We run 10 kV cable networks for housing and light industry, and our old brick-built stations are due for replacement.
We need a prefabricated compact substation: an outdoor kiosk, delivered complete, that takes in 10 kV and gives out 400 V.

1. Volume is 200 a year, at a middle price. The maker is a sheet-metal and switchgear shop, whose tinning bath takes copper up to 1,500 mm long.
2. Rating is 500 kVA, 10/0.4 kV, 50 Hz, with the ratio adjustable by 5% either way while dead. Insulation is 12 kV class, 75 kV impulse. The 10 kV network can feed a 20 kA fault.
3. One 10 kV supply cable, up to 75 mm across, comes up from below. Four 400 V circuits of 200 A leave downward, in cables up to 45 mm across. Include at least 70 kvar of power factor correction, in steps.
4. With its doors shut it must fit a plot of 4.6 x 3.3 m, and be no more than 3.0 m high.
5. It weighs 6 tonnes at most, oil included. The crane lifts it complete, and two slings may end up with all the weight.
6. It stands outdoors, unattended, to IP43, and carries full load in air at 40 °C.
7. Staff work from outside. Opening a door must not bring live metal within reach, and 10 kV cable ends may be reached only when they are earthed.
8. A fault in the transformer must cut off all three phases, even with no auxiliary supply.
9. The control room must be able to open and close the 10 kV side.
10. A crane must be able to change the transformer on site without cutting the housing.
11. We build the foundation, with its cable and oil pits, to your drawing. Our earth conductor ends in a lug for an M12 bolt, at either end of the kiosk.

# The design

**What the ratings mean in amps**

500 kVA is 500/(√3 × 10) = 28.9 A on the 10 kV side and 722 A at 400 V. With 4.6% impedance the transformer can feed 722/0.046 = 15.7 kA into a 400 V fault. So the 10 kV parts are sized by the network's 20 kA and by insulation, and the 400 V parts by steady current.

**Three rooms in a line**

Staff stay outside, so every cabinet must face a door. I need two 10 kV cabinets 500 mm wide and three 400 V cabinets 700 mm wide. Side by side at one end they take 3,100 mm. With two 100 mm corner posts that is 3,300 mm, the whole width of the plot, and the eaves have no room. So the 10 kV room goes at one end (1,150 mm long), the 400 V room at the other (1,000 mm), and the transformer between them (1,650 mm). The body is 3,800 x 2,400 mm. Each end has a doorway 2,200 mm wide, and the transformer has doors on both long sides.

The transformer could roll out through its doors, but that needs a level platform outside. A crane is coming anyway, so the roof lifts off whole: eight M10 bolts, reached through the open doors, and four straps that carry the roof alone.

**Cutting off three phases with no supply**

A circuit breaker with a relay would protect the transformer, but the relay needs a supply, or current transformers to feed it. Three 50 A fuses need neither. One blown fuse leaves two phases live, though, so each fuse's striker knocks down a common flap. The flap pulls a pawl away, and a charged spring opens the load switch.

The spring pushes with about 1,030 N, and leaves about 520 N on the pawl. The pawl is a prop, with the thrust running through its pivot, so little effort frees it. I estimate 2.2 N·m. A trip coil, for the push button and for hot oil, gives 60 N × 90 mm = 5.4 N·m. Once fired, the hammer's hook bars the switch from closing until someone recharges the spring by hand.

Open-air switches would leave their contacts in the damp air of an unattended kiosk. I seal each switch in a cast epoxy shell 260 mm across, filled with SF6. The price is a strong greenhouse gas that must be recovered at the end. EU Regulation 2024/573 bars it from new switchgear up to 24 kV from 2026, with few exceptions. I ask the buyer where the kiosks will stand; under that rule the switches need another gas and new type tests. One shaft gives closed, open and earthed, 60° apart. A 20 N·m gear motor through 3:1 gears gives 60 N·m, against the 50 N·m needed.

The cable door pushes a slide into a cam, and the cam's only notch is at earthed. A locking bolt keeps the switch from reaching earthed while the voltage indicator reads live.

**Transformer and heat**

The 400 V winding has 27 turns of copper foil, 540 x 0.5 mm: 722/270 = 2.7 A/mm². At 231/27 = 8.55 V a turn, the core's 237 cm² runs at 8.55/(4.44 × 50 × 0.0237) = 1.63 T. The 10 kV winding is tapped from 1,228 down to 1,111 turns, about 5% either side of the middle.

I expect 6,400 W of loss. Plain tank walls offer about 4 m², or 1,600 W/m², which is far too hot. Eighty-two folded fins, 230 mm deep, add 82 × 2 × 0.23 × 1.02 = 38 m². They also let me seal the tank. The 628 litres of oil swell by 628 × 0.00075 × 60 = 28 litres, and the fins flex to take it. A conservator would need a breather that somebody must look after.

Two fans of 600 m³/h draw air in through filtered door louvres and out above the transformer doors. At full delivery, from 40 °C, the air warms by 6,400/(0.36 kg/s × 1,005) = 18 K; behind a louvre it will be more.

**Housing and lifting**

At 200 a year I avoid large press tools. Posts, rails, doors and walls are 2 mm S235, laser-cut and folded with one inside radius of 4 mm, with relieved corners. The base is rolled channel, 120 mm high, mitred and welded. The walls hold 30 mm of insulating board. Waved galvanised sheet, 0.6 mm thick, covers the roof at 7.5°.

Four pins slide 150 mm out of the base for the slings. If two upright slings carry 6 t, each takes 29.4 kN. The roof overhangs 120 mm of those 150, so a spreader frame must keep the slings upright; it isn't in the model, and their clearance from the eaves is to be worked out. At the root of a 50 mm pin that would be 29,400 × 150 / 12,300 mm³ = 359 MPa. Mild steel would bend, and 42CrMo4, which yields at about 650 MPa when quenched and tempered, would leave a factor of only 1.8. A lift needs more, so the pins are 42CrMo4 and 60 mm thick: 29,400 × 150 / 21,200 = 208 MPa, a factor of 3.1. They slide in welded sleeves 76 mm across.

**Copper and the 1.5 m bath**

The 400 V busbars are 60 x 10 mm, at 722/600 = 1.2 A/mm². The board is 2,100 mm long, so each phase bar is split: 1,438 mm, and a shorter bar for the capacitors. The earth bar and the neutral link are too long for the bath and stay bare until each is made in two lapped lengths.

**Bought parts**

I buy the main breaker, the 400 V load-break switch, feeder breakers, fuses, capacitors, gear motors, fans, locks and hinges. The shop casts the switch shells and rotors, and winds the coils.

**Order of building**

Weld the base, partitions and frame, and fit the walls. Build the transformer and both rows of cabinets apart, and lower them in from above. Join the copper links and cables, hang the doors, and fit the screens, the lamps and the last cables. The roof goes on last.

**Against the brief**

1. Volume and price: the processes suit 200 a year, but the kiosk isn't costed, and must be before release. About 1,650 pieces mean much assembly work. Bath: met for the phase bars, missed for the two bare bars.
2. Ratio and 5% adjustment: met by the turns. The 500 kVA depends on the heat test under 6. Insulation: to be tested. I aim for 120 mm in air, but the front fuse's upper cap is only 96 mm from the mechanism wall, so a 3 mm laminate barrier stands between. 20 kA: to be tested. The 120 mm² earth leads see 167 A/mm², and the 12 mm earth rod in the switch 177. The switch's making and breaking capacity and the cabinets' resistance to an internal arc need type tests too.
3. Cables: met, at 85 mm and 52 mm. Circuits: four 250 A breakers, whose 200 A in the cabinet's warm air is to be tested. Correction: met, at 4 × 25 × (400/450)² = 79 kvar.
4. Size: met, at 4,110 x 2,930 x 2,640 mm over roof and straps.
5. Mass: I budget 4.5 t, but a count of the pieces comes nearer 5.1 t. Both are under 6 t; the first kiosk is to be weighed. The 60 mm pins are sized for 6 t on two slings; their sleeves, the welds and the base frame are to be proof-loaded.
6. IP43 and full load at 40 °C: to be tested. When the relief valve lifts, at 0.2 bar, I expect the folds at the fins' feet to take a permanent set. The fins' thickness and the valve's setting must be worked out afresh to prevent that.
7. Access: missed beside the main breaker, where a 133 mm gap on each side leads to bare bars 400 mm in; two more covers must close it, and a way for the meters' wires through the left one is to be worked out. Missed too at the feeder and capacitor covers: below both, an 86 mm gap leads up to bare bars, and 31 mm slots beside the capacitor and incomer covers open onto busbars. These must be closed as well, and how to close the gap below the feeder cover round the outgoing cables' cores is to be worked out. Elsewhere reach is to be tested with a probe. The 10 kV cable ends at the transformer stand behind screwed screens, with no interlock. The screens need locks, and one key that comes free only with the feeder switch locked at earthed, and then stays in a screen's lock until that screen is shut. An emergency key frees the locking bolt when the supply is dead, so whoever holds it must first prove the cable dead. A socket for a portable 24 V battery must replace that key, so that the indicator still guards the bolt.
8. Three-phase cut-off: provided without supply for any fault that blows a fuse, to be tested with real strikers. The trip for hot oil does need the 24 V supply. Slower faults are missed: a plunger on the tank, moved by its pressure, must pull the strikers' flap too; its force is to be worked out, and a setting above full load's pressure but below the relief valve's 0.2 bar.
9. Remote switching: to be tested, together with the switches' making and breaking capacity. Both have motors, but a tripped feeder switch needs a visit. I ask the buyer whether that will do.
10. Changing the transformer: the way up is clear with the roof off: the fins span 963 x 1,633 mm, and about 1,400 x 2,000 mm is free between the cables, the 400 V partition and the screens. Lifting it full of oil by the two lugs on its cover is to be proof-loaded.
11. Earth: met, with a 13 mm hole for an M12 bolt in a copper lug at each end. Foundation: four anchor brackets hold the base, and the drawing of the pits is still to be made.

**Not yet fit to lift or switch on**

The model that follows doesn't have the added covers, the screens' locks, the battery socket, the pressure plunger or the two lapped bars. The covers, the locks, the socket, the plunger, the lapped bars, the fins, the spreader frame, the drawing of the pits, the costing and every open test hold up release.

design.py (build123d, millimetres) builds the pieces and their assembly, and ends with product, the parts list, where each made piece names the folder of its shop programs. Its other words: bodies: what moves as one, the first standing still; joins: how the copies of a body hold; joints: a tree, each at 0 in the pose drawn; stops: copies that meet at the end of a range; loops: pins that close a linkage; couples: gears, screws, belts and cables; followers: pushed along until they touch; springs: their two ends; order: each copy with the way it comes from, and how far; show: about six seconds of the product at work; stands: false if it is held, hung or bolted down; mounted: what a wall, door or bench holds; carries: the load of its use; yearly: how many are made in a year; spec: the ratings, loads, sizes and flows of such a product; drives: what moves each axis; tools: tool points with their payload; harnesses: wires and cables with their ends, holds and runs, cut to length; fills: oil, gas, sand, potting or vacuum in a vessel, not drawn. Part 1 of 8:

FILE: design.py
"""Prefabricated compact substation, 10/0.4 kV, 500 kVA: MV room at -x, transformer in the middle, LV room at +x."""

import math
from collections import defaultdict, namedtuple

from build123d import *


def polar(radius, degrees, about=(0, 0)):
    return about[0] + radius * math.cos(math.radians(degrees)), about[1] + radius * math.sin(math.radians(degrees))


def row(count, pitch, middle=0):
    return [middle + (k - (count - 1) / 2) * pitch for k in range(count)]


def grid(us, vs):
    return [(u, v) for u in us for v in vs]


# Ways, and modes of features
UP, DOWN, RIGHT, LEFT, IN, OUT = (0, 0, 1), (0, 0, -1), (1, 0, 0), (-1, 0, 0), (0, 1, 0), (0, -1, 0)
SIDES = (-1, 1)
CUT, TRIM = Mode.SUBTRACT, Mode.INTERSECT

# Fasteners
PITCH = {4: 0.7, 5: 0.8, 6: 1, 8: 1.25, 10: 1.5, 12: 1.75, 16: 2}
CLEAR = {4: 4.5, 4.8: 5.5, 5: 5.5, 5.5: 6.5, 6: 6.6, 8: 9, 10: 11, 12: 13.5, 16: 17.5}
PILOT = {4.8: 3.8, 5.5: 4.4}
FLANGE_BOLT = {6: (10, 6.6, 14.2, 1.1), 8: (13, 8.1, 18, 1.2), 10: (15, 9.2, 22.3, 1.5), 12: (16, 11.5, 26.6, 1.8)}  # DIN 6921: flats, height, flange, edge
FLANGE_NUT = {6: (10, 6, 14.2, 1.1), 8: (13, 8, 17.9, 1.2), 10: (15, 10, 21.8, 1.5), 12: (18, 12, 26, 1.8), 16: (24, 16, 34.5, 2.4)}  # DIN 6923
BAR_BOLT = {8: (13, 5.3, 18, 2), 10: (16, 6.4, 23, 2.5), 12: (18, 7.5, 29, 3)}  # flats and height of the head; its captive conical washer, pressed flat
CAP_HEAD = {4: (7, 3), 5: (8.5, 4), 6: (10, 5), 8: (13, 6)}  # ISO 4762: head, socket
SHOULDER_D, SHOULDER_L, SHOULDER_THREAD, PIVOT_HOLE, PIVOT_PLAY = 8, 3.6, 6, 8.3, 0.3

# Kiosk. In the frame of a face, x runs to the right as seen from outside and y runs inward.
LENGTH, WIDTH, BASE, EAVES = 3800, 2400, 120, 2325
SHEET, BEND_R = 2, 4  # one inside radius for all panel work
BEND_CLEAR = SHEET + BEND_R + 1
POST, REBATE, STOP = 100, 34, 30  # face of posts and top rails; depth and width of the rebate for doors and walls
LINTEL = EAVES - POST
BAY_X, BAY = 75, 1650  # middle and length of the transformer room
FRONT = Pos(BAY_X, -WIDTH / 2)
REAR = Pos(BAY_X, WIDTH / 2) * Rot(0, 0, 180)  # repeats the front
MV_END = Pos(-LENGTH / 2, 0) * Rot(0, 0, -90)
LV_END = Pos(LENGTH / 2, 0) * Rot(0, 0, 90)  # repeats the MV end
MV_WALL, LV_WALL = (LENGTH - BAY) / 2 - POST + BAY_X, (LENGTH - BAY) / 2 - POST - BAY_X
WALL_GAP, WALL_LIP, LINER, WALL_SCREW, WALL_SCREW_Z = 2, 24, 1, 18, (400, 1170, 1940)
PARTITION_T = 1.5

# Base
BASE_FLANGE, BASE_WALL = 55, 6
BEARER_W, BEARER_H, TAPPED_WALL, FLOOR_T = 50, 100, 8, 3
BEARER_TOP = BASE - BASE_WALL
FLOOR = BEARER_TOP + FLOOR_T
GAUGE, RAIL_W, RAIL_H = 660, 40, 50  # transformer rails and skids
RAIL_TOP = FLOOR + RAIL_H
PIN_X, PIN_D, PIN_HEAD, PIN_PULL = (-938, 1112), 60, 85, 150  # the sleeves touch the bearers
SLEEVE_D, SLEEVE_BORE, SLEEVE_L = 76, 60.5, 244
PIN_L, KEEPER_D, KEEPER_L = BASE_WALL + SLEEVE_L + PIN_PULL + 25, 10, 70
PIN_CENTRE = 8  # the lathe's centre hole in the pin's inner end
KEEPER_Z = -(BASE_WALL + SLEEVE_L + PIN_PULL + KEEPER_D / 2)
PIN_LABEL = 87  # from the pin toward the middle
ANCHOR_X, ANCHOR_Z, ANCHOR_T = 900, 38, 5
EARTH_BOLT, EARTH_LUG_T, EARTH_LABEL_X = (1160, 82), 5, 1075
SITE_EARTH = (-34, -46)  # from that bolt to the M12 hole for the site's earth, in a foot that stands off the channel
NUT_PLATE_T = 12  # behind the anchor and earth bolts

# Places of the cabinets behind their end doors
MV_W, MV_D, MV_H, MV_SETBACK, MV_INCOMER, MV_FEEDER = 500, 980, 1850, 130, -650, -150
LV_W, LV_D, LV_H, LV_SETBACK = 700, 600, 2000, 170
MV_FEET, LV_FEET = grid((-190, 190), (145, 895)), grid((-290, 290), (75, 555))
MV_ROW, LV_ROW = MV_END * Pos(0, MV_SETBACK, FLOOR), LV_END * Pos(0, LV_SETBACK, FLOOR)
MV_ANCHORS = [(MV_SETBACK + y - LENGTH / 2, -u - x) for u in (MV_INCOMER, MV_FEEDER) for x, y in MV_FEET]
LV_ANCHORS = [(LENGTH / 2 - LV_SETBACK - y, u + x) for u in row(3, LV_W) for x, y in LV_FEET]
MV_EARTH_EXIT, LV_EARTH_EXIT = (215, 70), (900, BEARER_H / 2)  # the main earths pass the incomer's bottom and an LV bearer's web
BAY_FLOOR = 1480
MANHOLE_AT, MANHOLE, MANHOLE_T, FOOT_HOLE = (-1280, -620), 560, 4, 11
MANHOLE_SCREWS, FLOOR_MESH = grid(row(2, MANHOLE + 30), [0]), (500, 1220)

# Doors
Doorway = namedtuple("Doorway", "name half top hinges louvre plate sign room")
END = Doorway("End", WIDTH / 2 - POST, LINTEL, (370, 1510, 1800, 2085), 550, -555, 545, 62)
SIDE = Doorway("Side", BAY / 2 - POST, 1860, (370, 1420, 1710), 360, -358, 390, 160)
DOORWAYS = {"front": (FRONT, SIDE), "rear": (REAR, SIDE), "MV": (MV_END, END), "LV": (LV_END, END)}
LEAF, LEAF_GAP, LEAF_FOOT, SWING = 30, 4, BASE + 8, 100
SEAL_W, SEAL_T = 14, 6  # squeezed to 4 by the leaf's edge
HINGE_H, HINGE_W, HINGE_T, HINGE_Y, HINGE_SCREW, HINGE_PEGS = 90, 50, 12, -9, 19, row(2, 60)
RIB_W, RIB_D, RIB_WALL, RIB_MEET, RIB_HINGE, RIB_END = 40, 30, 1.5, 20, 50, 45  # stiffeners and their margins in the doorway
RIB_BACK = SHEET + RIB_D
LOUVRE_W, LOUVRE_H, LOUVRE_PROUD, LOUVRE_Z, SLATS, SLAT_PITCH, SLAT_L = 440, 268, 10, 381, 12, 17, 396
VENT_W, VENT_H, VENT_Z, VENT_T, LOUVRE_T = 884, 218, 2039, 1.2, 1
DOOR_SLATS, HEADER_SLATS = (row(SLATS, SLAT_PITCH, 7), SLAT_L, 13, 7), (row(6, 32, 4), VENT_W - 6, 26, 10)  # slits; length, width and depth of a hood
DRIP_T, DRIP_Z, SIGN_Z, PLATE_Z = 1.5, 1905, 1438, 1505
LOCK_X, LOCK_Z, HANDLE_Y, HANDLE_LIFT, HANDLE_L = 90, 1240, -8, 30, 112
LOCK_SCREWS = grid((-22, 22), [-130])
CRANK, ROD_W, ROD_T, LATCH_T = 21, 16, 6, 3  # the rods' pins lie CRANK to the side of the spindle and above or below it
ROD_Y = REBATE + SHEET + 0.5
CAM_Y = ROD_Y + ROD_T + PIVOT_PLAY
TAG_AT = 100
SHOOT, BRAID_DROP = 30, 250  # throw of the shoot bolts; a leaf's earth screw lies so far under its second hinge
BRAID_LOOP = [(25, 40, 70), (5, 60, 110), (-45, 46, 165)]  # beside, behind and under that hinge
SENSOR_X, SENSOR_DROP, SENSOR_D, SENSOR_L = 250, RIB_END + RIB_W / 2, 18, 40  # it faces the right leaf's upper ledge
STAY_L, STAY_PIVOT, STAY_SLOT_Y, STAY_POCKET = 280, (120, 75), 55, 8  # from the hinge side of the doorway
STAY_T, STAY_RAIL_T, STAY_LUG_T = 6, 3, 8
STAY_RAIL_Z = BASE + RIB_END + RIB_W
STAY_Z = STAY_RAIL_Z - PIVOT_PLAY - STAY_T
SCREEN_H, SCREEN_Z, SCREEN_Y, SCREEN_D, SCREEN_SCREW = 1600, 1040, 170, 30, 600
FAN, FAN_D, FAN_Y, FAN_BORE, GUARD_WIRE, GUARD_RINGS = 205, 72, 50, 196, 2, row(9, 10, 50)
FAN_SCREWS, FAN_SHROUD, MESH_T, MESH_D = grid(row(2, 175), row(2, 175)), (400, 280), 0.6, 12
LAMP_Z, LAMP_L, BAY_LAMP_X, LAMP_SCREWS = 2230, 280, 500, grid(row(2, 320), [0])

# What crosses the partitions
MV_CABLE_Y, MV_CABLE_Z, MV_CABLE_D, GROMMET_HOLE = row(3, 100, -MV_FEEDER), FLOOR + 150, 24, 40
TERMINATION_L = 300  # from a cable's lug to the end of its screen
BRACKET_W, BRACKET_OUT, BRACKET_T, BRACKET_Z = 640, 210, 5, (600, 1250)
LINK_PITCH, LINK_Z = 120, FLOOR + 1650
LINK_Y = [k * LINK_PITCH for k in (-1, 0, 1, 2)]  # three phases, neutral
LINK_WINDOW, BARRIER_SCREWS = (520, 400), grid(row(2, 560, LINK_PITCH / 2), row(2, 240, LINK_Z))
EARTH_CABLE_D, TANK_EARTH_LEVEL, TANK_EARTH_WAYS = 17, FLOOR + 160, (350, -100)  # toward the MV and the LV room
ARC_FLAP, ARC_FLAP_Z, ARC_DUCT, ARC_DUCT_T = 300, (850, 1450), (920, 1800, 35), 3
FLAP_WEB = 8
TRAY_Y, TRAY_Z, TRAY_W, TRAY_H, TRAY_L, TRAY_TIES = 1095, 2150, 50, 25, 3000, row(8, 400)

# Roof. Its frame lies at the eaves; in the frame of a slope, y runs up from the fascia.
OVERHANG, FASCIA, ROOF_PITCH, SOFFIT = 120, 100, 7.5, 220
ROOF_X, ROOF_Y = LENGTH / 2 + OVERHANG, WIDTH / 2 + OVERHANG
RISE = math.tan(math.radians(ROOF_PITCH))
SLOPE_L, APEX = math.hypot(ROOF_Y, ROOF_Y * RISE), FASCIA + ROOF_Y * RISE
SLOPE = Pos(0, -ROOF_Y, FASCIA) * Rot(ROOF_PITCH, 0, 0)
HALF_TURNS = (Rot(0, 0, 0), Rot(0, 0, 180))
WAVE, WAVE_H, WAVE_R, TILE_T, TILE_END, TILE_L, TILE_Y = 202, 30, 40, 0.6, 1930, 1320, 650
RIDGE_W, RIDGE_END = 150, ROOF_X + 10  # the ridge cap runs under the verges and over the gables
TILE_ROWS, TILE_SCREW_X = (30, 1270), row(7, 3 * WAVE)
PURLIN, CEILING_W, CEILING_L, CEILING_T = 40, 1220, 2250, 0.8
ROOF_BOLT_X, ROOF_BOLT_Y = (-1700, -380, 380, 1700), 55  # each within reach of a doorway
VERGE_OUT, VERGE_UP, VERGE_DOWN, VERGE_W, VERGE_DRIP, VERGE_T = 30, 40, 55, 100, 28, 1.2
VERGE_SCREWS = grid(row(5, 255, 745), [-VERGE_DOWN - 14])
APEX_SCREWS = grid(row(2, 48), row(2, 60, APEX - 10))
STRAP_X, STRAP_W, STRAP_T, STRAP_Y = row(2, 2250, BAY_X), 70, 4, 80
STRAP = [(0, 30), (0, -42), (-58, -37), (-120, 8), (-220, 175)]  # the straps lift the roof alone
BATTEN_X, BATTEN_L, BATTEN_H, BATTEN_T, BATTEN_Z, BATTEN_CLIPS = 30, 1950, 60, 20, 34, row(2, 1150)

# Transformer, in a frame on top of its rails, with the limbs in a row along y
TRANSFORMER = Pos(BAY_X, 0, RAIL_TOP)
TANK_X, TANK_Y, TANK_FLOOR_T, SKIRT_H, SKIRT_T, FIN_WALL_H = 250, 585, 6, 140, 4, 1050
# The tank is sealed full at 35 C. Its fins take rated load's 28 litres of swell at 0.09 bar, and 8% of the oil at 0.16; the relief valve lifts at 0.2.
FIN_T, FIN_GAP, FIN_DEPTH, FIN_PITCH, FIN_RIM, LONG_FINS, SHORT_FINS = 1.5, 6, 230, 40, 15, 29, 12
RIM_W, RIM_T, GASKET_GAP, GASKET_W, COVER_T = 50, 10, 4, 20, 8
TANK_FLOOR = BEARER_H + TANK_FLOOR_T
RIM_Z = TANK_FLOOR + SKIRT_H + FIN_WALL_H
COVER_TOP = RIM_Z + RIM_T + GASKET_GAP + COVER_T
COVER_BOLTS = grid(row(2, 2 * TANK_X + 68), row(9, 150)) + grid(row(3, 150), row(2, 2 * TANK_Y + 68))
PACKETS = [(180, 60), (160, 102), (130, 138), (90, 166)]  # width and stack of each step: 237 cm2 net, 1.63 T at 27 turns
LIMB_PITCH, WINDOW_H, CORE_FOOT, CORE_FOOT_FREE = 360, 600, 16, 20  # the core hangs from the cover; its rubber feet take up 4 either way
LIMBS, YOKE_H, CORE_FACE = row(3, LIMB_PITCH), PACKETS[0][0], PACKETS[-1][1] / 2
CORE_Z = TANK_FLOOR + CORE_FOOT + YOKE_H + WINDOW_H / 2  # the middle of the windows
RING_BORE, RING_LIP = 190.4, 10  # the end rings' lips centre the coil on the limb's corners
CORE_TUBE, LV_COIL, BARRIER_TUBE, MV_COIL = (202, 196, WINDOW_H - 2 * RING_LIP), (252, 202, 540), (280, 268, 540), (342, 280, 520)  # outside, bore, height: 14 between the windings, 4.6% impedance
LV_DUCT_R, MV_DUCT_R, DUCT_W, DUCT_STICKS, DUCT_ARC = 112, 153, 5, 16, 18  # the cooling duct in each winding, and the degrees between its sticks
LV_TURNS, LV_FOIL, MV_TURNS, MV_WIRE = 27, 0.5, 1228, 2.8  # the MV winding is tapped down to 1111 turns
END_RING, OIL_WAYS, OIL_WAY_W, OIL_WAY_Z, DUCT_WAVES = (WINDOW_H - LV_COIL[2]) / 2, row(7, 45, 180), 44, 18, 24
YOKE_BOLT_Y, YOKE_BOLT_L, TIE_ROD_X, TIE_ROD_L, HANGER_T, CLAMP_PAD = 485, 210, 115, WINDOW_H + 50, 8, 2
CLAMP_X = CORE_FACE + CLAMP_PAD
CLEAT_X, CLEAT_T, CLEAT_BOLTS, YOKE_BARRIER = -202, 20, row(2, 600), (140, 220, 18)
MV_BUSHINGS, LV_BUSHING_X, BUSHING_GASKET = grid([-130], row(3, 250)), 160, (100, 70)
MV_STUDS = [polar(123 / 2, 45 + 90 * k) for k in range(4)]  # DIN 42531, 12 kV 250 A
MV_PORCELAIN_H, MV_PORCELAIN_FOOT, MV_CAP_H, MV_STEM, MV_STEM_THREAD = 230, -90, 15, (-125, 290), 50
TANG_T, TANG_Z, TANG_ROOT, RISER_W, RISER_T = 12, -85, -58, 40, 8  # DIN 42530 stem, 1 kV 1250 A
START_LEAD, FINISH_LEAD, LEAD_LAP = (106, 24), (113, -24), (60, 100)  # where the bars lie in the foil, and where they lap the risers
LV_STEM_D, LV_STEM_PITCH, LV_STEM_THREAD = 30, 2, (78, 160)
LV_PORCELAIN_H, LV_CAP_H, LV_CAP_FLATS, LV_SEAL_SEAT = 70, 22, 50, (44, 6.4)  # the cap presses the seal onto the stem's plain shank
FLAG_Z, FLAG_BODY, FLAG_HOLES, TANK_EARTH_Z = 110, 66, (200, 240), 65
G34, NIPPLE_THREAD, PLUG_THREAD, PLUG_TURNS = (26.44, 1.814), 16, 12, 10
TAP_AT, RELIEF_AT, GAUGE_AT, POCKET_AT, DRAIN_Z = (0, -370), (40, 400), (160, -470), (160, 470), TANK_FLOOR + 30
TAP_STUDS, TAP_STUD_Z, POCKET_H = [[polar(56, angle) for angle in row(6, 15, phase)] for phase in (240, 120, 0)], -130, 45
O_RING, O_RING_GROOVE, O_RINGS = 2.65, (3.6, 2), {20: 21.2, 30: 31.5, 40: 47.5}  # ISO 3601: cord; its groove's width and depth; the bore for each neck in the cover
LOCATOR_Y, LOCATOR_D, LOCATOR_HOLE, LOCATOR_H, HANGER_WEB_T, HANGER_WEB_Z = 420, 22, 24, 105, 6, 40  # pins on the floor and webs between the hangers hold the core to 1 g

# Cabinets. Each has its origin on the floor, in the middle of its front; y runs to the back
CAB_FLANGE, CAB_SCREW, CAB_T, DECK_T, KICK = 25, 15, 1.5, 3, 140
EAR_W, EAR_H, EAR_HOLE, EAR_INSET = 80, 70, 30, 140  # for the slings that lower a row of cabinets in
DOOR_MARGIN, DOOR_FACE, DOOR_D, DOOR_SWING, PIVOT_X, LATCH_X = 16, -22, 20, 90, 8, 55
TONGUE_Y = SHEET + 0.3 - DOOR_FACE
DOOR_LAP, ARC_LATCHES, ARC_TONGUE = 14, row(3, 400), (28, 5)  # of the cable doors
GLAND_T, CONE_H = 3, 45  # the gland plates are aluminium, so that no steel lies between the phases
MV_GLAND_PLATE, MV_GLAND_WINDOW, MV_GLAND_SCREWS, MV_GLAND = (200, 586), (150, 536), grid(row(2, 140), row(2, 564)), 100  # about the middle pole
LV_GLAND_Y, LV_GLAND_PLATE, LV_GLAND_WINDOW, LV_GLAND_SCREWS, LV_GLAND = 245, (650, 180), (620, 110), grid(row(2, 400), row(2, 150)), 63
LV_CABLES, LV_EARTH_GLAND, CLEAT_RAIL_AT = grid(row(4, 180), [10]), (200, -20), (285, 400)  # about the plate's middle; the rail's face and height
RAIL_L, RAIL_SCREWS = 400, row(2, 370)
Device = namedtuple("Device", "wide high deep nose shoulder ways pitch")  # ways: terminals above, and as many below
RAIL_DEVICES = {
    "Step breaker": Device(53.4, 85, 68, 45, 44, 3, 17.8),
    "Meter breaker": Device(53.4, 85, 68, 45, 44, 3, 17.8),
    "Auxiliary fuses": Device(53.4, 85, 68, 45, 44, 3, 17.8),
    "Control breaker": Device(35.6, 85, 68, 45, 44, 2, 17.8),
    "Contactor": Device(55, 114, 130, 68.4, 91, 3, 17.8),
    "Power supply": Device(40, 125, 113, 110, 100, 3, 7.5),
    "Backup battery": Device(110, 125, 110, 110, 100, 2, 7.5),
    "Surge protector": Device(72, 90, 66, 45, 44, 4, 17.8),
    "Fan relay": Device(45, 85, 68, 45, 44, 5, 7.5),
    "Remote terminal": Device(110, 100, 75, 70, 55, 20, 5),
    "Heater": Device(60, 100, 50, 70, 40, 2, 7.5),
    "Terminal strip": Device(75, 48, 42, 33, 31, 12, 6.2),
}
MOUTH, COIL_TERMINALS, EARLY_MAKE, HEATER_ROOM = 7.5, grid(row(2, 12), [12]), 40, 60

# MV switchgear
POLE_PITCH, SWITCH_Y, SWITCH_Z, MECHANISM_Y = 210, 580, 1300, 208
POLES = row(3, POLE_PITCH)
CABLE_DOOR, FASCIA_PANEL, CONTROL_DOOR, PANE_Z, CONTROL_Z = (130, 1080), (1090, 1540), (1550, 1845), 900, 1650
FASCIA_SCREWS = grid(row(2, MV_W - 2 * CAB_SCREW), (FASCIA_PANEL[0] + 40, FASCIA_PANEL[1] - 40))
LID_SCREWS = grid(row(2, 400), (MECHANISM_Y - 14, MV_D - 14))  # in each cabinet
LID_FIXINGS = [(u + x, y) for u in row(2, MV_W) for x, y in LID_SCREWS if max(-u, x) > 0]
TIE_BOLTS, MV_EARTH_T = grid((100, MV_D - 100), [400]), 4
BOND_TABS, BOND_LOOP = ((-190, 240), (45, 50)), (-190, 40, 145)  # a door's earth tab, the one on the cabinet's side, and the braid between them, from the door's lower edge
LID_GROMMET, MV_SIDE_GROMMET, DECK_HOLE = (30, 150), (160, 1520), (-195, 930)
SHELL_R, SHELL_WALL, SHELL_HALF, SHELL_END, SHELL_FLANGE = 130, 12, 300, 20, (330, 690, 15)
SHELL_BOLTS, SWITCH_DECK_T, MV_BUS_T = grid(row(2, 296), row(2, 520)), 6, 8
CONTACT_W, CONTACT_T, CONTACT_R, BUS_TAB_Z, CABLE_TAB_Z = 40, 6, 75, 245, -230
BLADE_W, BLADE_T, BLADE_R, THROW = 30, 11, 97, 60  # closed at 0, open at THROW, earthed at twice that
ROTOR_PLAY, ROTOR_LAG = 18, 4  # lost motion in the clutch and its offset: the contacts both part and meet after the cam's crest
EARTH_ANGLE, EARTH_ROD_R, EARTH_ROD_L = 270 - 2 * (THROW - ROTOR_LAG), 147, 480
JOURNAL, BEARING_D, BEARING_W = 25, 47, 12
STUB_IN, STUB_TIP = SHELL_HALF - 50, SWITCH_Y - MECHANISM_Y - 7
PLATE_T, FRONT_PLATE_Y, STAR_Y, STAR_T, GEAR_Y, GEAR_W = 6, -90, -20, 10, -40, 20  # the mechanism's y runs from its wall
MODULE_M, WHEEL_TEETH, HAND_TEETH, PINION_TEETH = 2, 54, 36, 18
HAND_AT = (MODULE_M * (WHEEL_TEETH + HAND_TEETH) / 2, 0)
MOTOR_AT = (HAND_AT[0], -MODULE_M * (HAND_TEETH + PINION_TEETH) / 2)
MOTOR_SCREWS = [(-27, 12), (27, 12), (0, -32)]
PILLARS, MECHANISM_SCREWS, FLOAT_HOLE = [(-118, -40), (135, -110), (60, 150)], grid(row(2, 350), (-100, 150)), 8.2
SEAL_D, SPIGOT_L = 35, 32  # the mechanism is centred by a spigot in the bore of the switch's seal, and then screwed down
STAR_VALLEY, STAR_KNEE, STAR_PEAK, CREST_LEAD, NOSE_R, STOP_R, STOP_D = 38, 53, 63, 2, 8, 42, 16
LEVER_AT, SPRING_AT, SPRING_L = (-110, 75), (-40, 87), 90
FLAG_Y, SPRING_D, SPRING_WIRE, SPRING_FREE = 8 - MECHANISM_Y, 30, 5, 117  # 16 J at each throw; 22 N m or more from 5 degrees past the crest, against 18.6 of the contacts' drag
SHAFT_D, SHAFT_FLAT, HUB_D, ROTOR_TONGUE, STUB_HEX = 20, 10.5, 33, 10, 22
CLUTCH, GEAR_BORE, PINION_BORE = (6.5, 21), (JOURNAL + 0.04, SHAFT_FLAT + 0.02), (14.04, 5.52)  # the flats carry the torque; retaining compound keeps the pinion on
TONGUE, TONGUE_L, TONGUE_TIP = 12, 16, -22 - MECHANISM_Y
GEAR_PLAY = 35  # degrees that the main shaft turns freely in its gear: past the crest the cam flies its 28 or 32 ahead of motor and lever
CAM_R, SLIDE_DROP, CAM_T, NECK_D, NECK_FLATS, PADLOCK_HOLE = 40, 14, 10, 14, 10, 7
SLIDE_Y, SLIDE_T, SLIDE_W = FLAG_Y + CAM_T + 0.3, 6, 36
RAMP_Z, RAMP_DROP, RAMP_ANGLE, CATCH_Z, CATCH_H = CABLE_DOOR[1] - 18, SLIDE_DROP + 5, 35, CABLE_DOOR[1] - 48, 17
RAMP_KNEE, RAMP_SLOPE = MECHANISM_Y + SLIDE_Y + 2 - DOOR_FACE, math.tan(math.radians(RAMP_ANGLE))
RAMP_TIP = RAMP_KNEE + RAMP_DROP / RAMP_SLOPE
DOWEL_D, DOWEL_L, LINK_PIN_D, LINK_PIN_THREAD = 12, 20, 10, 7
GATE_Y, GATE_T, GATE_DISC_R, GATE_R, GATE_ANGLE, GATE_D, GATE_PULL = FRONT_PLATE_Y + PIVOT_PLAY, 10, 66, 54, 120, 12, 10
GATE_AT = polar(GATE_R, GATE_ANGLE)
CRANK_AT, ROCKER_L, ROCKER_T, COUPLER_L, COUPLER_W, COUPLER_Y = (48, -42), 36, 10, 626, 24, GATE_Y + GATE_T + PIVOT_PLAY  # the crank passes its dead centre between closed and open
HAMMER_AT, HAMMER_Y, HAMMER_T, HAMMER_TAIL, HAMMER_SWING, STRIKE_R = (-76, 25), STAR_Y + 0.5, 12, 144, (-2, 52), 45
STAR_DOWELS = [(-STRIKE_R, 0), polar(26, 250)]  # the hammer throws the first and hooks in behind the second, which then stops the shaft 9 degrees from open
ROLLER_D, ROLLER_W, ROLLER_COLLAR, ROLLER_STUD, ROLLER_AT = 10, 6, 0.7, (5, 10), (-5, -138.5)  # on the hammer's tail; it bears on the pawl with 520 N
HAMMER_ARM, TRIP_SHOULDER, TRIP_ROD_W, TRIP_SEAT_T = (75, 158), 26, 20, 8
TRIP_SPRING_D, TRIP_SPRING_WIRE, TRIP_SPRING_L, TRIP_SPRING_FREE = 32, 4.5, 112, 205  # charged: it gives up 44 J, of which the way over the crest takes 26
PAWL_L, PAWL_BITE, PAWL_TAIL, PAWL_EYE, PAWL_BORE, PAWL_POST_D = 70, 2, 90, (-104, -26), LINK_PIN_D + 0.1, 16  # release takes 2.2 N m with the flap's spring; the coil gives 5.4
PAWL_AT, PAWL_Y = (HAMMER_AT[0] + PAWL_L, HAMMER_AT[1] + ROLLER_AT[1]), HAMMER_Y - 1 - PLATE_T
TRIP_LINK_X, TRIP_LINK_W, TRIP_LINK_T, FLAP_THREAD = PAWL_AT[0] + PAWL_EYE[0], 16, 3, 12
COIL_AT, COIL_D, COIL_H, COIL_STROKE = (PAWL_AT[0] + PAWL_TAIL, -20), 30, 66, 10
JAW_GAP, JAW_ROOT = CONTACT_T - 0.08, 50  # as they sit; the jaws are flared and greased
FINGER_SLITS, FINGER_SLIT = row(4, 6), 0.6  # five fingers a jaw: the last to leave takes the arc, and the other four drop 0.23 V at 20 kA
JAW_SPRING_W, JAW_SPRING_T, JAW_SPRING, JAW_SPRING_FREE = 28, 1.2, [(0, 86), (3, 60), (0, 44)], 7  # its tip, bow and root; bent 7 degrees further than it sits, it brings a jaw to 70 N
ARC_TIP, MAGNET_D, MAGNET_T, MAGNET_AT = (8, 28, 4), 12, 4, (5, 108)  # the tip's width, length and bevel; the magnet's field drives the arc off through the gas
GAS_PORT, GAS_VALVE_L, DIAL_D, DIAL_STEM = (75, 65), 20, 40, 10
BURST_PORT, BURST_D = (0, -78), 50  # in the rear end, facing the cabinet's flaps
LEVER_D, LEVER_WALL, LEVER_BEND, LEVER_LEGS, LEVER_CLIPS, LEVER_STOWED = 25, 2, 75, (300, 160), grid([-700], (1130, 1300)), 25
SOCKET_D, SOCKET_T = 38, 8
ARRESTER_H, CABLE_LUG_AT = 190, (50, -50)
FUSE_BODY, FUSE_CAP, FUSE_CAP_L, FUSE_OUT, CLIP_T = 292, 45, 33, 38, 0.8  # DIN 43625
CLIP_WRAP, CLIP_PRELOAD = 70, 6  # degrees that a jaw lies on the cap, and that it is bent further than it sits: 35 N
FUSE_BARRIER = (260, 240, 3)  # the front fuse's upper cap is only 96 from the mechanism wall
LOWER_CLIP_Z = SWITCH_Z + CABLE_TAB_Z - FUSE_BODY - FUSE_CAP_L
POST_X, POST_H, POST_Y, POST_Z, LUG_X = -180, 130, -30, 685, -8
BEARER_PLACE = Pos(POST_X, SWITCH_Y + POST_Y, POST_Z)
KNIFE_X, KNIFE_L, KNIFE_ROOT, ROCKER_Y = 200, 185, 138, MECHANISM_Y + COUPLER_Y + PLATE_T + PIVOT_PLAY  # the knives' jaws are flared, and pinched to 5.6 on a gauge
KNIFE_BEARINGS = (ROCKER_Y + ROCKER_T + PIVOT_PLAY + PLATE_T / 2, 720)
FLAP_T, FLAP_HALF, FLAP_SPINE, FINGER_Y, FINGER_W, FLAP_SWING, FLAP_PIN = 12, 280, (-7, 58), -60, 20, 5, (4, 20, 14)  # the pin's diameter, length and depth
FLAP_AT = (-58, LOWER_CLIP_Z - FUSE_CAP_L / 2 - 2 - FLAP_T / 2 - POST_Z)  # from the foot of the middle insulator; the strikers stand 2 above it
GUIDE_AT, GUIDE_L, FLAP_SPRING_D, FLAP_SPRING_WIRE, FLAP_SPRING_FREE = (-25, POLE_PITCH / 2), 90, 13, 1.5, 128
TROUGH = FLAP_AT[1] + FLAP_T / 2 - GUIDE_L
LIMIT_BODY, LIMIT_SCREWS, PLUNGER_TRAVEL = (16, 30, 50), grid(row(2, 20), [-25]), 5
LIMIT_AT = (-DECK_T - LIMIT_BODY[0] / 2, -POLE_PITCH / 2, FLAP_AT[1] - FLAP_T / 2)
PICKUP_AT, PICKUP_D, PICKUP_H = grid([-35], row(3, POLE_PITCH, -POST_Y)), 30, 60
INDICATOR_AT, INDICATOR, INDICATOR_TERMINALS = (-130, 1150), (92, 45, 60), grid(row(6, 10), [-10]) + grid(row(4, 10), [12])  # cut-out to IEC 61554, and depth
BUTTON_AT, RELEASE_AT, BUTTON_L, BUTTON_TRAVEL, FLOOR_GROMMET, SUPPLY_CLEAT_Z = (-170, 1420), (-110, 1470), 40, 4, (-215, 150), 110

# LV board: capacitors, incomer and feeders from left to right
LV_DOOR, METER_Z, METER_CASE, DOOR_TAB = (130, 1990), 1750, 91, (-40, 1550)
BACK_SCREWS = grid(row(2, LV_W - 2 * CAB_SCREW), (300, 1750))
BAR_W, BAR_T, FEED_W, TAIL_W, TAIL_T = 60, 10, 40, 20, 6
BUS_Y, BUS_Z, SUPPORT_T = row(4, 100, LV_D / 2), 1850, 20  # front faces of the three phases and the neutral
BUS_LAP = -LV_W / 2 - 30  # the busbars end here, and shorter ones go on through the capacitor cabinet
SUPPORT_SCREWS = grid(row(2, 460), [BUS_Z])
BREAKER_SHELF, BREAKER_SHELF_T, BREAKER_W, BREAKER_H, BREAKER_Y, RACKING = 850, 4, 430, 430, (70, 400), 60
BREAKER_PADS, PAD_HOLES, BREAKER_BOLTS = (1000, 1120), (420, 460), grid(row(2, 470), (110, 360))
JOINT_HOLES, BARRIER_T = (680, 720), 10  # where the transformer's links lap the board's tails
MOUNT_Y, MOUNT_Z = 330, (250, 1650)
ISOLATOR_Z, ISOLATOR_POLES, ISOLATOR_PAD, ISOLATOR_FACE, ISOLATOR_SWING = 1450, row(3, 80), 125, 100, 90
ISOLATOR_SCREWS, LV_TIE_BOLTS = grid(row(2, 270), row(2, 200)), grid(row(2, 440), [400])
FEED_Z, FEED_Y = (1150, 1070, 990), 280  # the feeder bars' middles and rear faces
FEED_SCREWS = grid([FEED_Y - 50], row(2, 160, FEED_Z[1]))
MCCB_X, MCCB_Z, MCCB_POLES, MCCB_PAD, MCCB_FACE = (-265, -155, 155, 265), 770, row(3, 35), 70, 30
MCCB_SCREWS = [(-17.5, 48), (17.5, -48)]
MCCB_D, BANK_WAYS = 86, grid(row(2, 12), (40, 58))
SHROUD = [(MOUNT_Y - MCCB_D, 560), (MOUNT_Y - MCCB_D, 860), (110, 860), (110, LV_H - 30)]  # the inner cover's rear face, from the feeder breakers up past the busbars
BANK_SHROUD = [(MOUNT_Y - MCCB_D, 1375), (MOUNT_Y - MCCB_D, 1580), (SHROUD[-1][0], 1580), SHROUD[-1]]  # from the bank breaker's face
INCOMER_SHROUD = [(SHROUD[-1][0], BREAKER_SHELF + BREAKER_H + 3), SHROUD[-1]]  # from the main breaker's cradle
SHROUD_W, SHROUD_RAIL_W, SHROUD_SCREW_X = 634, 46, row(2, 618)
SHROUD_SCREWS, UPPER_SHROUD_SCREWS = grid(SHROUD_SCREW_X, (620, 1720)), grid(SHROUD_SCREW_X, (1420, 1720))
STEP_RAILS, AUX_RAILS, CAN_SHELF, CANS = (1120, 860), (690, 420), 250, grid(row(4, 150), [200])
CAN_TERMINALS = grid(row(3, 15), [298])
CT_Z, CT_TERMINALS = 1450, grid(row(2, 12, -25), [-28])
PEN_Y, PEN_Z, PEN_SCREW_Z, PEN_BOLTS, PEN_EARTH = 355, 140, 180, row(4, 45, -235), 900
BOND_T, BOND_REACH, BOND_Z = 5, 35, 100  # an angle from the earth bar to each pair of inner sides: with the bar's ends, four M10 on masked faces
LOOM_X = 10.5 - LV_W / 2
TOP_GROMMET, LV_SIDE_GROMMET, LOOM_TIE, METER_TERMINALS = (305, 555), 1330, (70, 1200), grid(row(11, 7.5), [-50])


# Features. Each works along an axis; its points are the two other coordinates, in the order x, y, z.


def point(axis, u, v, level):
    return Vector({"X": (level, u, v), "Y": (u, level, v), "Z": (u, v, level)}[axis])


def rect(u0, u1, v0, v1, radius=0):
    return [(u0, v0, radius), (u1, v0, radius), (u1, v1, radius), (u0, v1, radius)]


def centred(at, wide, high, radius=0):
    return rect(at[0] - wide / 2, at[0] + wide / 2, at[1] - high / 2, at[1] + high / 2, radius)


def hexagon(flats):
    return [polar(flats / math.sqrt(3), 60 * k) for k in range(6)]


def seat(x, y, z, way=UP):
    """The place of a round piece whose own z points along way."""
    return Location(Plane((x, y, z), x_dir=IN if abs(way[0]) > 0.9 else RIGHT, z_dir=way))


def outline(axis, corners, level):
    """A closed sketch; a third number rounds that corner."""
    spots, ends, edges = [point(axis, c[0], c[1], level) for c in corners], [], []
    for k, (corner, p) in enumerate(zip(corners, spots)):
        radius = corner[2] if len(corner) > 2 else 0
        back, on = (spots[k - 1] - p).normalized(), (spots[(k + 1) % len(spots)] - p).normalized()
        half = math.radians(back.get_angle(on)) / 2
        ends.append((p + back * (radius / math.tan(half)), p + on * (radius / math.tan(half))))
        if radius:
            edges.append(Edge.make_three_point_arc(ends[k][0], p + (back + on).normalized() * (radius / math.sin(half) - radius), ends[k][1]))
    edges += [Edge.make_line(a[1], b[0]) for a, b in zip(ends, ends[1:] + ends[:1]) if (a[1] - b[0]).length > 1e-6]
    return Face(Wire.combine(edges)[0])


def prisms(axis, outlines, start, end, mode=Mode.ADD):
    extrude([outline(axis, corners, min(start, end)) for corners in outlines], amount=abs(end - start), dir=point(axis, 0, 0, 1), mode=mode)


def prism(axis, corners, start, end, mode=Mode.ADD):
    prisms(axis, [corners], start, end, mode)


def block(x0, x1, y0, y1, z0, z1, mode=Mode.ADD):
    prism("Z", rect(x0, x1, y0, y1), z0, z1, mode)


def bosses(axis, centres, d, start, end, mode=Mode.ADD):
    with Locations(*[seat(*point(axis, u, v, (start + end) / 2), tuple(point(axis, 0, 0, 1))) for u, v in centres]):
        Cylinder(d / 2, abs(end - start), mode=mode)


def holes(axis, centres, d, start, end):
    bosses(axis, centres, d, start, end, CUT)


def drill(places, d, reach=8):
    """Holes along the z of each place, so far to both sides."""
    with Locations(*places):
        Cylinder(d / 2, 2 * reach, mode=CUT)


def turned(profile, mode=Mode.ADD):
    """A revolve of (radius, z) about z."""
    revolve(outline("Y", profile, 0), Axis.Z, mode=mode)


def fold(axis, path, t, start, end, radius=None):
    """Bent sheet or bar, t thick to the left of path; a third number gives that bend an inside radius of its own."""
    usual = radius or max(BEND_R, t + 2 * (t >= 6))
    ways = [(Vector(b[:2]) - Vector(a[:2])).normalized() for a, b in zip(path, path[1:])]
    face, back = [], []
    for p, a, b in zip(path, ways[:1] + ways, ways + ways[-1:]):
        radius = p[2] if len(p) > 2 else usual
        turn, mitre = a.cross(b).Z, Vector(-a.Y - b.Y, a.X + b.X) * (t / (1 + a.dot(b)))
        radii = (0, 0) if abs(turn) < 1e-9 else (radius + t, radius) if turn > 0 else (radius, radius + t)
        face.append((*p[:2], radii[0]))
        back.append((p[0] + mitre.X, p[1] + mitre.Y, radii[1]))
    prism(axis, face + back[::-1], start, end)


def tray(x0, x1, z0, z1, deep, t, radius=BEND_R):
    """A panel with its skin at y = 0 and four flanges toward +y. Out of doors its relieved corners are welded shut"""
    relief = radius + t + 0.5
    fold("Z", [(x0, deep), (x0, 0), (x1, 0), (x1, deep)], t, z0 + relief, z1 - relief, radius)
    fold("X", [(deep, z1), (0, z1), (0, z0), (deep, z0)], t, x0 + relief, x1 - relief, radius)


def channel(wide, high, wall):
    """Rolled channel: its back on u = 0, from v = 0 up."""
    return [(0, 0), (wide, 0), (wide, wall), (wall, wall), (wall, high - wall), (wide, high - wall), (wide, high), (0, high)]


def box_tube(axis, wide, high, wall, length):
    """Hollow section about u = 0, from v = 0 up."""
    prism(axis, rect(-wide / 2, wide / 2, 0, high, 2 * wall), -length / 2, length / 2)
    prism(axis, rect(wall - wide / 2, wide / 2 - wall, wall, high - wall, wall), -length / 2, length / 2, CUT)


def louvres(slits, long, wide, high, t):
    """Hoods pressed toward +y out of a skin at y = 0, each open along its upper edge."""
    with BuildPart() as hood:
        prism("X", [(0, 0), (high, 0), (0, -wide)], -long / 2, long / 2)
        prism("Z", [(-long / 2, 0), (long / 2, 0), (long / 2 - high, high), (high - long / 2, high)], -wide, 0, TRIM)
    for y, mode in ((t, Mode.ADD), (0, CUT)):
        with Locations(*[(0, y, z) for z in slits]):
            add(hood.part, mode=mode)


def ring(outside, bore, high):
    with BuildPart() as piece:
        turned(rect(bore / 2, outside / 2, 0, high))
    return piece.part


def flat_link(long, wide, t, upper, lower):
    """It hangs from its upper eye."""
    with BuildPart() as piece:
        prism("Y", rect(-wide / 2, wide / 2, -long - wide / 2, wide / 2, wide / 2), 0, t)
        for z, d in ((0, upper), (-long, lower)):
            holes("Y", [(0, z)], d, 0, t)
    return piece.part


def mirrored(part):
    with BuildPart() as piece:
        add(part)
        mirror(about=Plane.YZ, mode=Mode.REPLACE)
    return piece.part


# Fasteners


def flanged_hexagon(flats, high, flange, edge):
    prism("Z", hexagon(flats), 0, high)
    turned([(0, 0), (flange / 2, 0), (flange / 2, edge), (0.6 * flats, 1.5 * edge), (0, 1.5 * edge)])


def make_bolt(d, length):
    with BuildPart() as bolt:
        flanged_hexagon(*FLANGE_BOLT[d])
        turned([(0, 0), (d / 2, 0), (d / 2, 0.6 - length), (d / 2 - 0.6, -length), (0, -length)])
    return bolt.part


def make_bar_bolt(d, length):
    flats, high, washer, thick = BAR_BOLT[d]
    with BuildPart() as bolt:
        prism("Z", hexagon(flats), thick, thick + high)
        turned([(0, thick), (washer / 2, thick), (washer / 2, 0), (d / 2, 0), (d / 2, thick + 0.6 - length), (d / 2 - 0.6, thick - length), (0, thick - length)])
    return bolt.part


def make_nut(d):
    with BuildPart() as nut:
        flanged_hexagon(*FLANGE_NUT[d])
        holes("Z", [(0, 0)], d, 0, d)
    return nut.part


def make_cap_screw(d, length):
    head, socket = CAP_HEAD[d]
    with BuildPart() as screw:
        turned([(0, d), (head / 2, d), (head / 2, 0), (d / 2, 0), (d / 2, 0.5 - length), (d / 2 - 0.5, -length), (0, -length)])
        prism("Z", hexagon(socket), 0.45 * d, d, CUT)
    return screw.part


def make_set_screw(d, length):
    with BuildPart() as screw:
        turned([(0, 0), (d / 2, 0), (d / 2, 0.6 - length), (d / 2 - 0.6, -length), (0, -length)])
        prism("Z", hexagon(d / 2), -0.6 * d, 0, CUT)
    return screw.part


def make_tapping_screw(d, length):
    with BuildPart() as screw:
        turned([(0, 0.83 * d), (0.63 * d, 0.83 * d), (0.95 * d, 0.48 * d), (0.95 * d, 0), (d / 2, 0), (d / 2, 0.8 * d - length), (0.1 * d, -length), (0, -length)])
        prisms("Z", [centred((0, 0), d, 1), centred((0, 0), 1, d)], 0.4 * d, d, CUT)
    return screw.part


def make_shoulder_screw(long=SHOULDER_L, threaded=SHOULDER_THREAD):
    with BuildPart() as screw:
        turned([(0, -threaded), (3, -threaded), (3, 0), (SHOULDER_D / 2, 0), (SHOULDER_D / 2, long), (6.5, long), (6.5, long + 4), (0, long + 4)])
        prism("Z", hexagon(4), long + 1, long + 4, CUT)
    return screw.part


def make_link_pin():
    r, long = LINK_PIN_D / 2, PLATE_T + 2 * PIVOT_PLAY
    with BuildPart() as screw:
        turned([(0, -LINK_PIN_THREAD), (4, -LINK_PIN_THREAD), (4, 0), (r, 0), (r, long), (8, long), (8, long + 7), (0, long + 7)])
        prism("Z", hexagon(5), long + 3, long + 7, CUT)
    return screw.part


def make_dowel():
    with BuildPart() as pin:
        bosses("Z", [(0, 0)], DOWEL_D + 0.02, 0, DOWEL_L)
        chamfer(pin.edges().filter_by(GeomType.CIRCLE), 0.6)
    return pin.part


# Base


def mitred_channel(length):
    prism("X", channel(BASE_FLANGE, BASE, BASE_WALL), -length / 2, length / 2)
    prism("Z", [(-length / 2, 0), (length / 2, 0), (0, length / 2)], 0, BASE, TRIM)


def make_long_channel():
    with BuildPart() as piece:
        mitred_channel(LENGTH)
        holes("Y", grid(PIN_X, [BASE / 2]), SLEEVE_BORE, 0, BASE_WALL)
    return piece.part


def make_end_channel():
    with BuildPart() as piece:
        mitred_channel(WIDTH)
        holes("Y", [(-ANCHOR_X, ANCHOR_Z), (ANCHOR_X, ANCHOR_Z), EARTH_BOLT], CLEAR[12], 0, BASE_WALL)
    return piece.part


def make_nut_plate():
    with BuildPart() as piece:
        prism("Y", rect(ANCHOR_X - 20, EARTH_BOLT[0] + 20, 20, BASE - 20), -NUT_PLATE_T / 2, NUT_PLATE_T / 2)
        holes("Y", [(ANCHOR_X, ANCHOR_Z), EARTH_BOLT], 12, -NUT_PLATE_T, NUT_PLATE_T)
    return piece.part


def bearer(anchors, web_holes=()):
    with BuildPart() as piece:
        prism("Y", channel(BEARER_W, BEARER_H, TAPPED_WALL if anchors else BASE_WALL), BASE_WALL - WIDTH / 2, WIDTH / 2 - BASE_WALL)
        if anchors:
            holes("Z", grid([BEARER_W / 2], {y for x, y in anchors}), 8, BEARER_H - TAPPED_WALL, BEARER_H)
        if web_holes:
            holes("X", web_holes, GROMMET_HOLE, 0, TAPPED_WALL)
    return piece.part


def make_mv_bearer():
    return bearer(MV_ANCHORS)


def make_rail_bearer():
    return bearer([])


def make_lv_bearer():
    return bearer(LV_ANCHORS, [LV_EARTH_EXIT])


def floor_plate(x0, x1):
    block(x0, x1, BASE_FLANGE + 1 - WIDTH / 2, WIDTH / 2 - BASE_FLANGE - 1, 0, FLOOR_T)

def make_mv_floor():
    with BuildPart() as piece:
        floor_plate(BASE_FLANGE + 1 - LENGTH / 2, BAY_X - BAY_FLOOR / 2 - 1)
        prisms("Z", [centred(MANHOLE_AT, MANHOLE, MANHOLE, 20), centred((-1196, -MV_INCOMER), 588, 300, 20)], 0, FLOOR_T, CUT)  # manhole, cable opening
        holes("Z", MV_ANCHORS, FOOT_HOLE, 0, FLOOR_T)
        drill([MV_ROW * Pos(MV_INCOMER, 0, -FLOOR) * Pos(*MV_EARTH_EXIT)], GROMMET_HOLE + 20)
        with Locations(MANHOLE_AT):
            holes("Z", MANHOLE_SCREWS, 6, 0, FLOOR_T)
    return piece.part


def make_bay_floor():
    with BuildPart() as piece:
        floor_plate(-BAY_FLOOR / 2, BAY_FLOOR / 2)
        prisms("Z", [centred(at, 200, 10) for at in grid(row(2, 230), row(24, 50))], 0, FLOOR_T, CUT)  # air from the pit
    return piece.part


def make_floor_mesh():
    with BuildPart() as piece:
        prism("Z", centred((0, 0), *FLOOR_MESH), 0, MESH_T)
    return piece.part


def make_lv_floor():
    with BuildPart() as piece:
        floor_plate(BAY_X + BAY_FLOOR / 2 + 1, LENGTH / 2 - BASE_FLANGE - 1)
        prism("Z", centred((LENGTH / 2 - LV_SETBACK - LV_D / 2, LV_W), 300, 620, 20), 0, FLOOR_T, CUT)  # feeder cables
        holes("Z", LV_ANCHORS, FOOT_HOLE, 0, FLOOR_T)
    return piece.part


def make_manhole_cover():
    with BuildPart() as piece:
        with BuildSketch():
            RectangleRounded(MANHOLE + 60, MANHOLE + 60, 20)
            with GridLocations(0, 400, 1, 2):
                SlotOverall(100, 25, mode=CUT)
            with Locations(*MANHOLE_SCREWS):
                Circle(CLEAR[6] / 2, mode=CUT)
        extrude(amount=MANHOLE_T)
    return piece.part


def make_transformer_rail():
    with BuildPart() as piece:
        prism("Y", rect(-RAIL_W / 2, RAIL_W / 2, -RAIL_H, 0), -1050, 1050)
        holes("Z", grid([0], row(2, GAUGE)), 12, -28, 0)
    return piece.part


def make_pin_sleeve():
    return ring(SLEEVE_D, SLEEVE_BORE, SLEEVE_L)


def make_lifting_pin():
    with BuildPart() as piece:
        turned([(0, 10), (PIN_HEAD / 2 - 2, 10), (PIN_HEAD / 2, 8), (PIN_HEAD / 2, 0), (PIN_D / 2, 0), (PIN_D / 2, 2 - PIN_L), (PIN_D / 2 - 2, -PIN_L), (PIN_CENTRE / 2, -PIN_L), (0, PIN_CENTRE / 2 - PIN_L)])
        holes("Y", [(0, KEEPER_Z)], KEEPER_D, -PIN_D, PIN_D)
    return piece.part


def make_keeper_pin():
    return ring(KEEPER_D, KEEPER_D - 4, KEEPER_L)


def make_anchor_bracket():
    with BuildPart() as piece:
        fold("X", [(-40, 0), (0, 0), (0, 98)], ANCHOR_T, -50, 50)
        prism("Y", rect(-7, 7, ANCHOR_Z - 10, 68, 7), -ANCHOR_T, 0, CUT)
    return piece.part


def make_earth_lug():
    y, z = SITE_EARTH
    with BuildPart() as piece:
        fold("X", [(y - 16, z), (0, z), (0, 15)], EARTH_LUG_T, -15, 15)
        holes("Y", [(0, 0)], 13, -EARTH_LUG_T, 0)
        holes("Z", [(0, y)], 13, z, z + EARTH_LUG_T)
    return piece.part


def sign(corners):
    with BuildPart() as piece:
        prism("Y", corners, -1, 0)
    return piece.part


def make_lifting_label():
    return sign(centred((0, 0), 56, 86, 2))


def make_earth_label():
    with BuildPart() as piece:
        bosses("Y", [(0, 0)], 35, -1, 0)
    return piece.part


def make_hazard_sign():
    return sign([(-143, 0, 12), (143, 0, 12), (0, 224, 12)])


def make_end_room_plate():
    return sign(centred((0, 0), 210, 105, 4))


def make_side_room_plate():
    return sign(centred((0, 0), 250, 96, 8))


# Frame and walls


def hinge_holes(axis, doorway, u):
    holes(axis, grid([u], doorway.hinges), CLEAR[8], 0, SHEET)
    holes(axis, [(u, z + dz) for z in doorway.hinges for dz in HINGE_PEGS], 6.2, 0, SHEET)


def make_corner_post():
    with BuildPart() as piece:
        fold("Z", [(REBATE, POST + STOP), (REBATE, POST), (0, POST), (0, 0), (POST, 0), (POST, REBATE), (POST + STOP, REBATE)], SHEET, BASE, EAVES)
        block(REBATE - BEND_CLEAR, POST + STOP, REBATE - BEND_CLEAR, POST + STOP, LINTEL - STOP - 1, EAVES, CUT)  # room for the top rails' stops
        hinge_holes("X", END, POST - HINGE_SCREW)
        holes("Y", grid([POST + WALL_SCREW], WALL_SCREW_Z), CLEAR[5.5], REBATE, REBATE + SHEET)
    return piece.part


def make_mirrored_corner_post():
    return mirrored(make_corner_post())


def make_left_door_post():
    with BuildPart() as piece:
        fold("Z", [(-POST - STOP, REBATE), (-POST, REBATE), (-POST, 0), (0, 0), (0, REBATE), (STOP, REBATE)], SHEET, BASE, LINTEL)
        block(-POST - STOP, STOP, REBATE - BEND_CLEAR, POST, LINTEL - STOP - 1, LINTEL, CUT)
        block(-POST, 0, 0, REBATE, LINTEL - BEND_CLEAR, LINTEL, CUT)
        fold("X", [(REBATE - BEND_CLEAR, LINTEL), (0, LINTEL), (0, LINTEL - STOP)], SHEET, BEND_CLEAR - POST, -BEND_CLEAR)  # flange that carries the top rail
        hinge_holes("Y", SIDE, -HINGE_SCREW)
        holes("Y", grid([-POST - WALL_SCREW], WALL_SCREW_Z), CLEAR[5.5], REBATE, REBATE + SHEET)
    return piece.part


def make_right_door_post():
    return mirrored(make_left_door_post())


def top_rail(half):
    fold("X", [(POST, POST), (0, POST), (0, 0), (REBATE, 0), (REBATE, -STOP)], SHEET, -half, half)


def make_long_top_rail():
    with BuildPart() as piece:
        top_rail(LENGTH / 2 - POST)
        holes("Z", grid(ROOF_BOLT_X, [ROOF_BOLT_Y]), 13, POST - SHEET, POST)
    return piece.part


def sensor_tab(top):
    prism("Y", [(SENSOR_X + s * 20, top - z, r) for s in SIDES for z, r in ((STOP, 0), (SENSOR_DROP + 20, 8))[::-s]], REBATE, REBATE + SHEET)
    holes("Y", [(SENSOR_X, top - SENSOR_DROP)], SENSOR_D, REBATE, REBATE + SHEET)


def make_end_top_rail():
    with BuildPart() as piece:
        top_rail(END.half)
        sensor_tab(0)
    return piece.part


def sill(doorway):
    with BuildPart() as piece:
        fold("X", [(REBATE, STOP + 5), (REBATE, 0), (BASE_FLANGE - 3, 0)], SHEET, STOP + 1 - doorway.half, doorway.half - STOP - 1)
    return piece.part


def make_end_sill():
    return sill(END)


def make_side_sill():
    return sill(SIDE)


def make_header():
    with BuildPart() as piece:
        tray(-SIDE.half, SIDE.half, SIDE.top, LINTEL, LEAF, SHEET)
        fold("X", [(LEAF / 2, SIDE.top), (REBATE, SIDE.top), (REBATE, SIDE.top - STOP)], SHEET, STOP + 1 - SIDE.half, SIDE.half - STOP - 1)  # the doors' top stop
        sensor_tab(SIDE.top)
        prism("Y", centred((0, VENT_Z), VENT_W, VENT_H, 2), 0, SHEET, CUT)
    return piece.part


def make_header_louvre(plain=False):
    with BuildPart() as piece:
        prism("Y", centred((0, 0), VENT_W + 40, VENT_H + 40), 0, VENT_T)
        if not plain:
            louvres(*HEADER_SLATS, VENT_T)
    return piece.part


def make_drip_strip():
    with BuildPart() as piece:
        fold("X", [(-35, -6), (0, 0), (0, 16)], DRIP_T, -SIDE.half, SIDE.half)
    return piece.part


def make_insect_mesh():
    with BuildPart() as piece:
        prism("Y", centred((0, 0), VENT_W + 36, VENT_H + 36), 0, MESH_T)
        prism("Y", centred((0, 0), VENT_W + 2 * MESH_T, VENT_H + 2 * MESH_T), 0, MESH_D)
        prism("Y", centred((0, 0), VENT_W, VENT_H), 0, MESH_D - MESH_T, CUT)
    return piece.part


def make_fan_bracket():
    """A shroud, shut all round, that leads the fan's air into the louvre."""
    (x, z), relief, mesh = (size / 2 for size in FAN_SHROUD), BEND_R + SHEET + 0.5, SHEET + VENT_T + MESH_D + 1
    with BuildPart() as piece:
        fold("X", [(SHEET, -z), (FAN_Y, -z), (FAN_Y, z), (SHEET, z)], SHEET, relief - x, x - relief)
        fold("Z", [(x, mesh), (x, FAN_Y), (-x, FAN_Y), (-x, mesh)], SHEET, relief - z, z - relief)
        holes("Y", [(0, 0)], FAN_BORE, FAN_Y - SHEET, FAN_Y)
        holes("Y", FAN_SCREWS, PILOT[4.8], FAN_Y - SHEET, FAN_Y)
    return piece.part
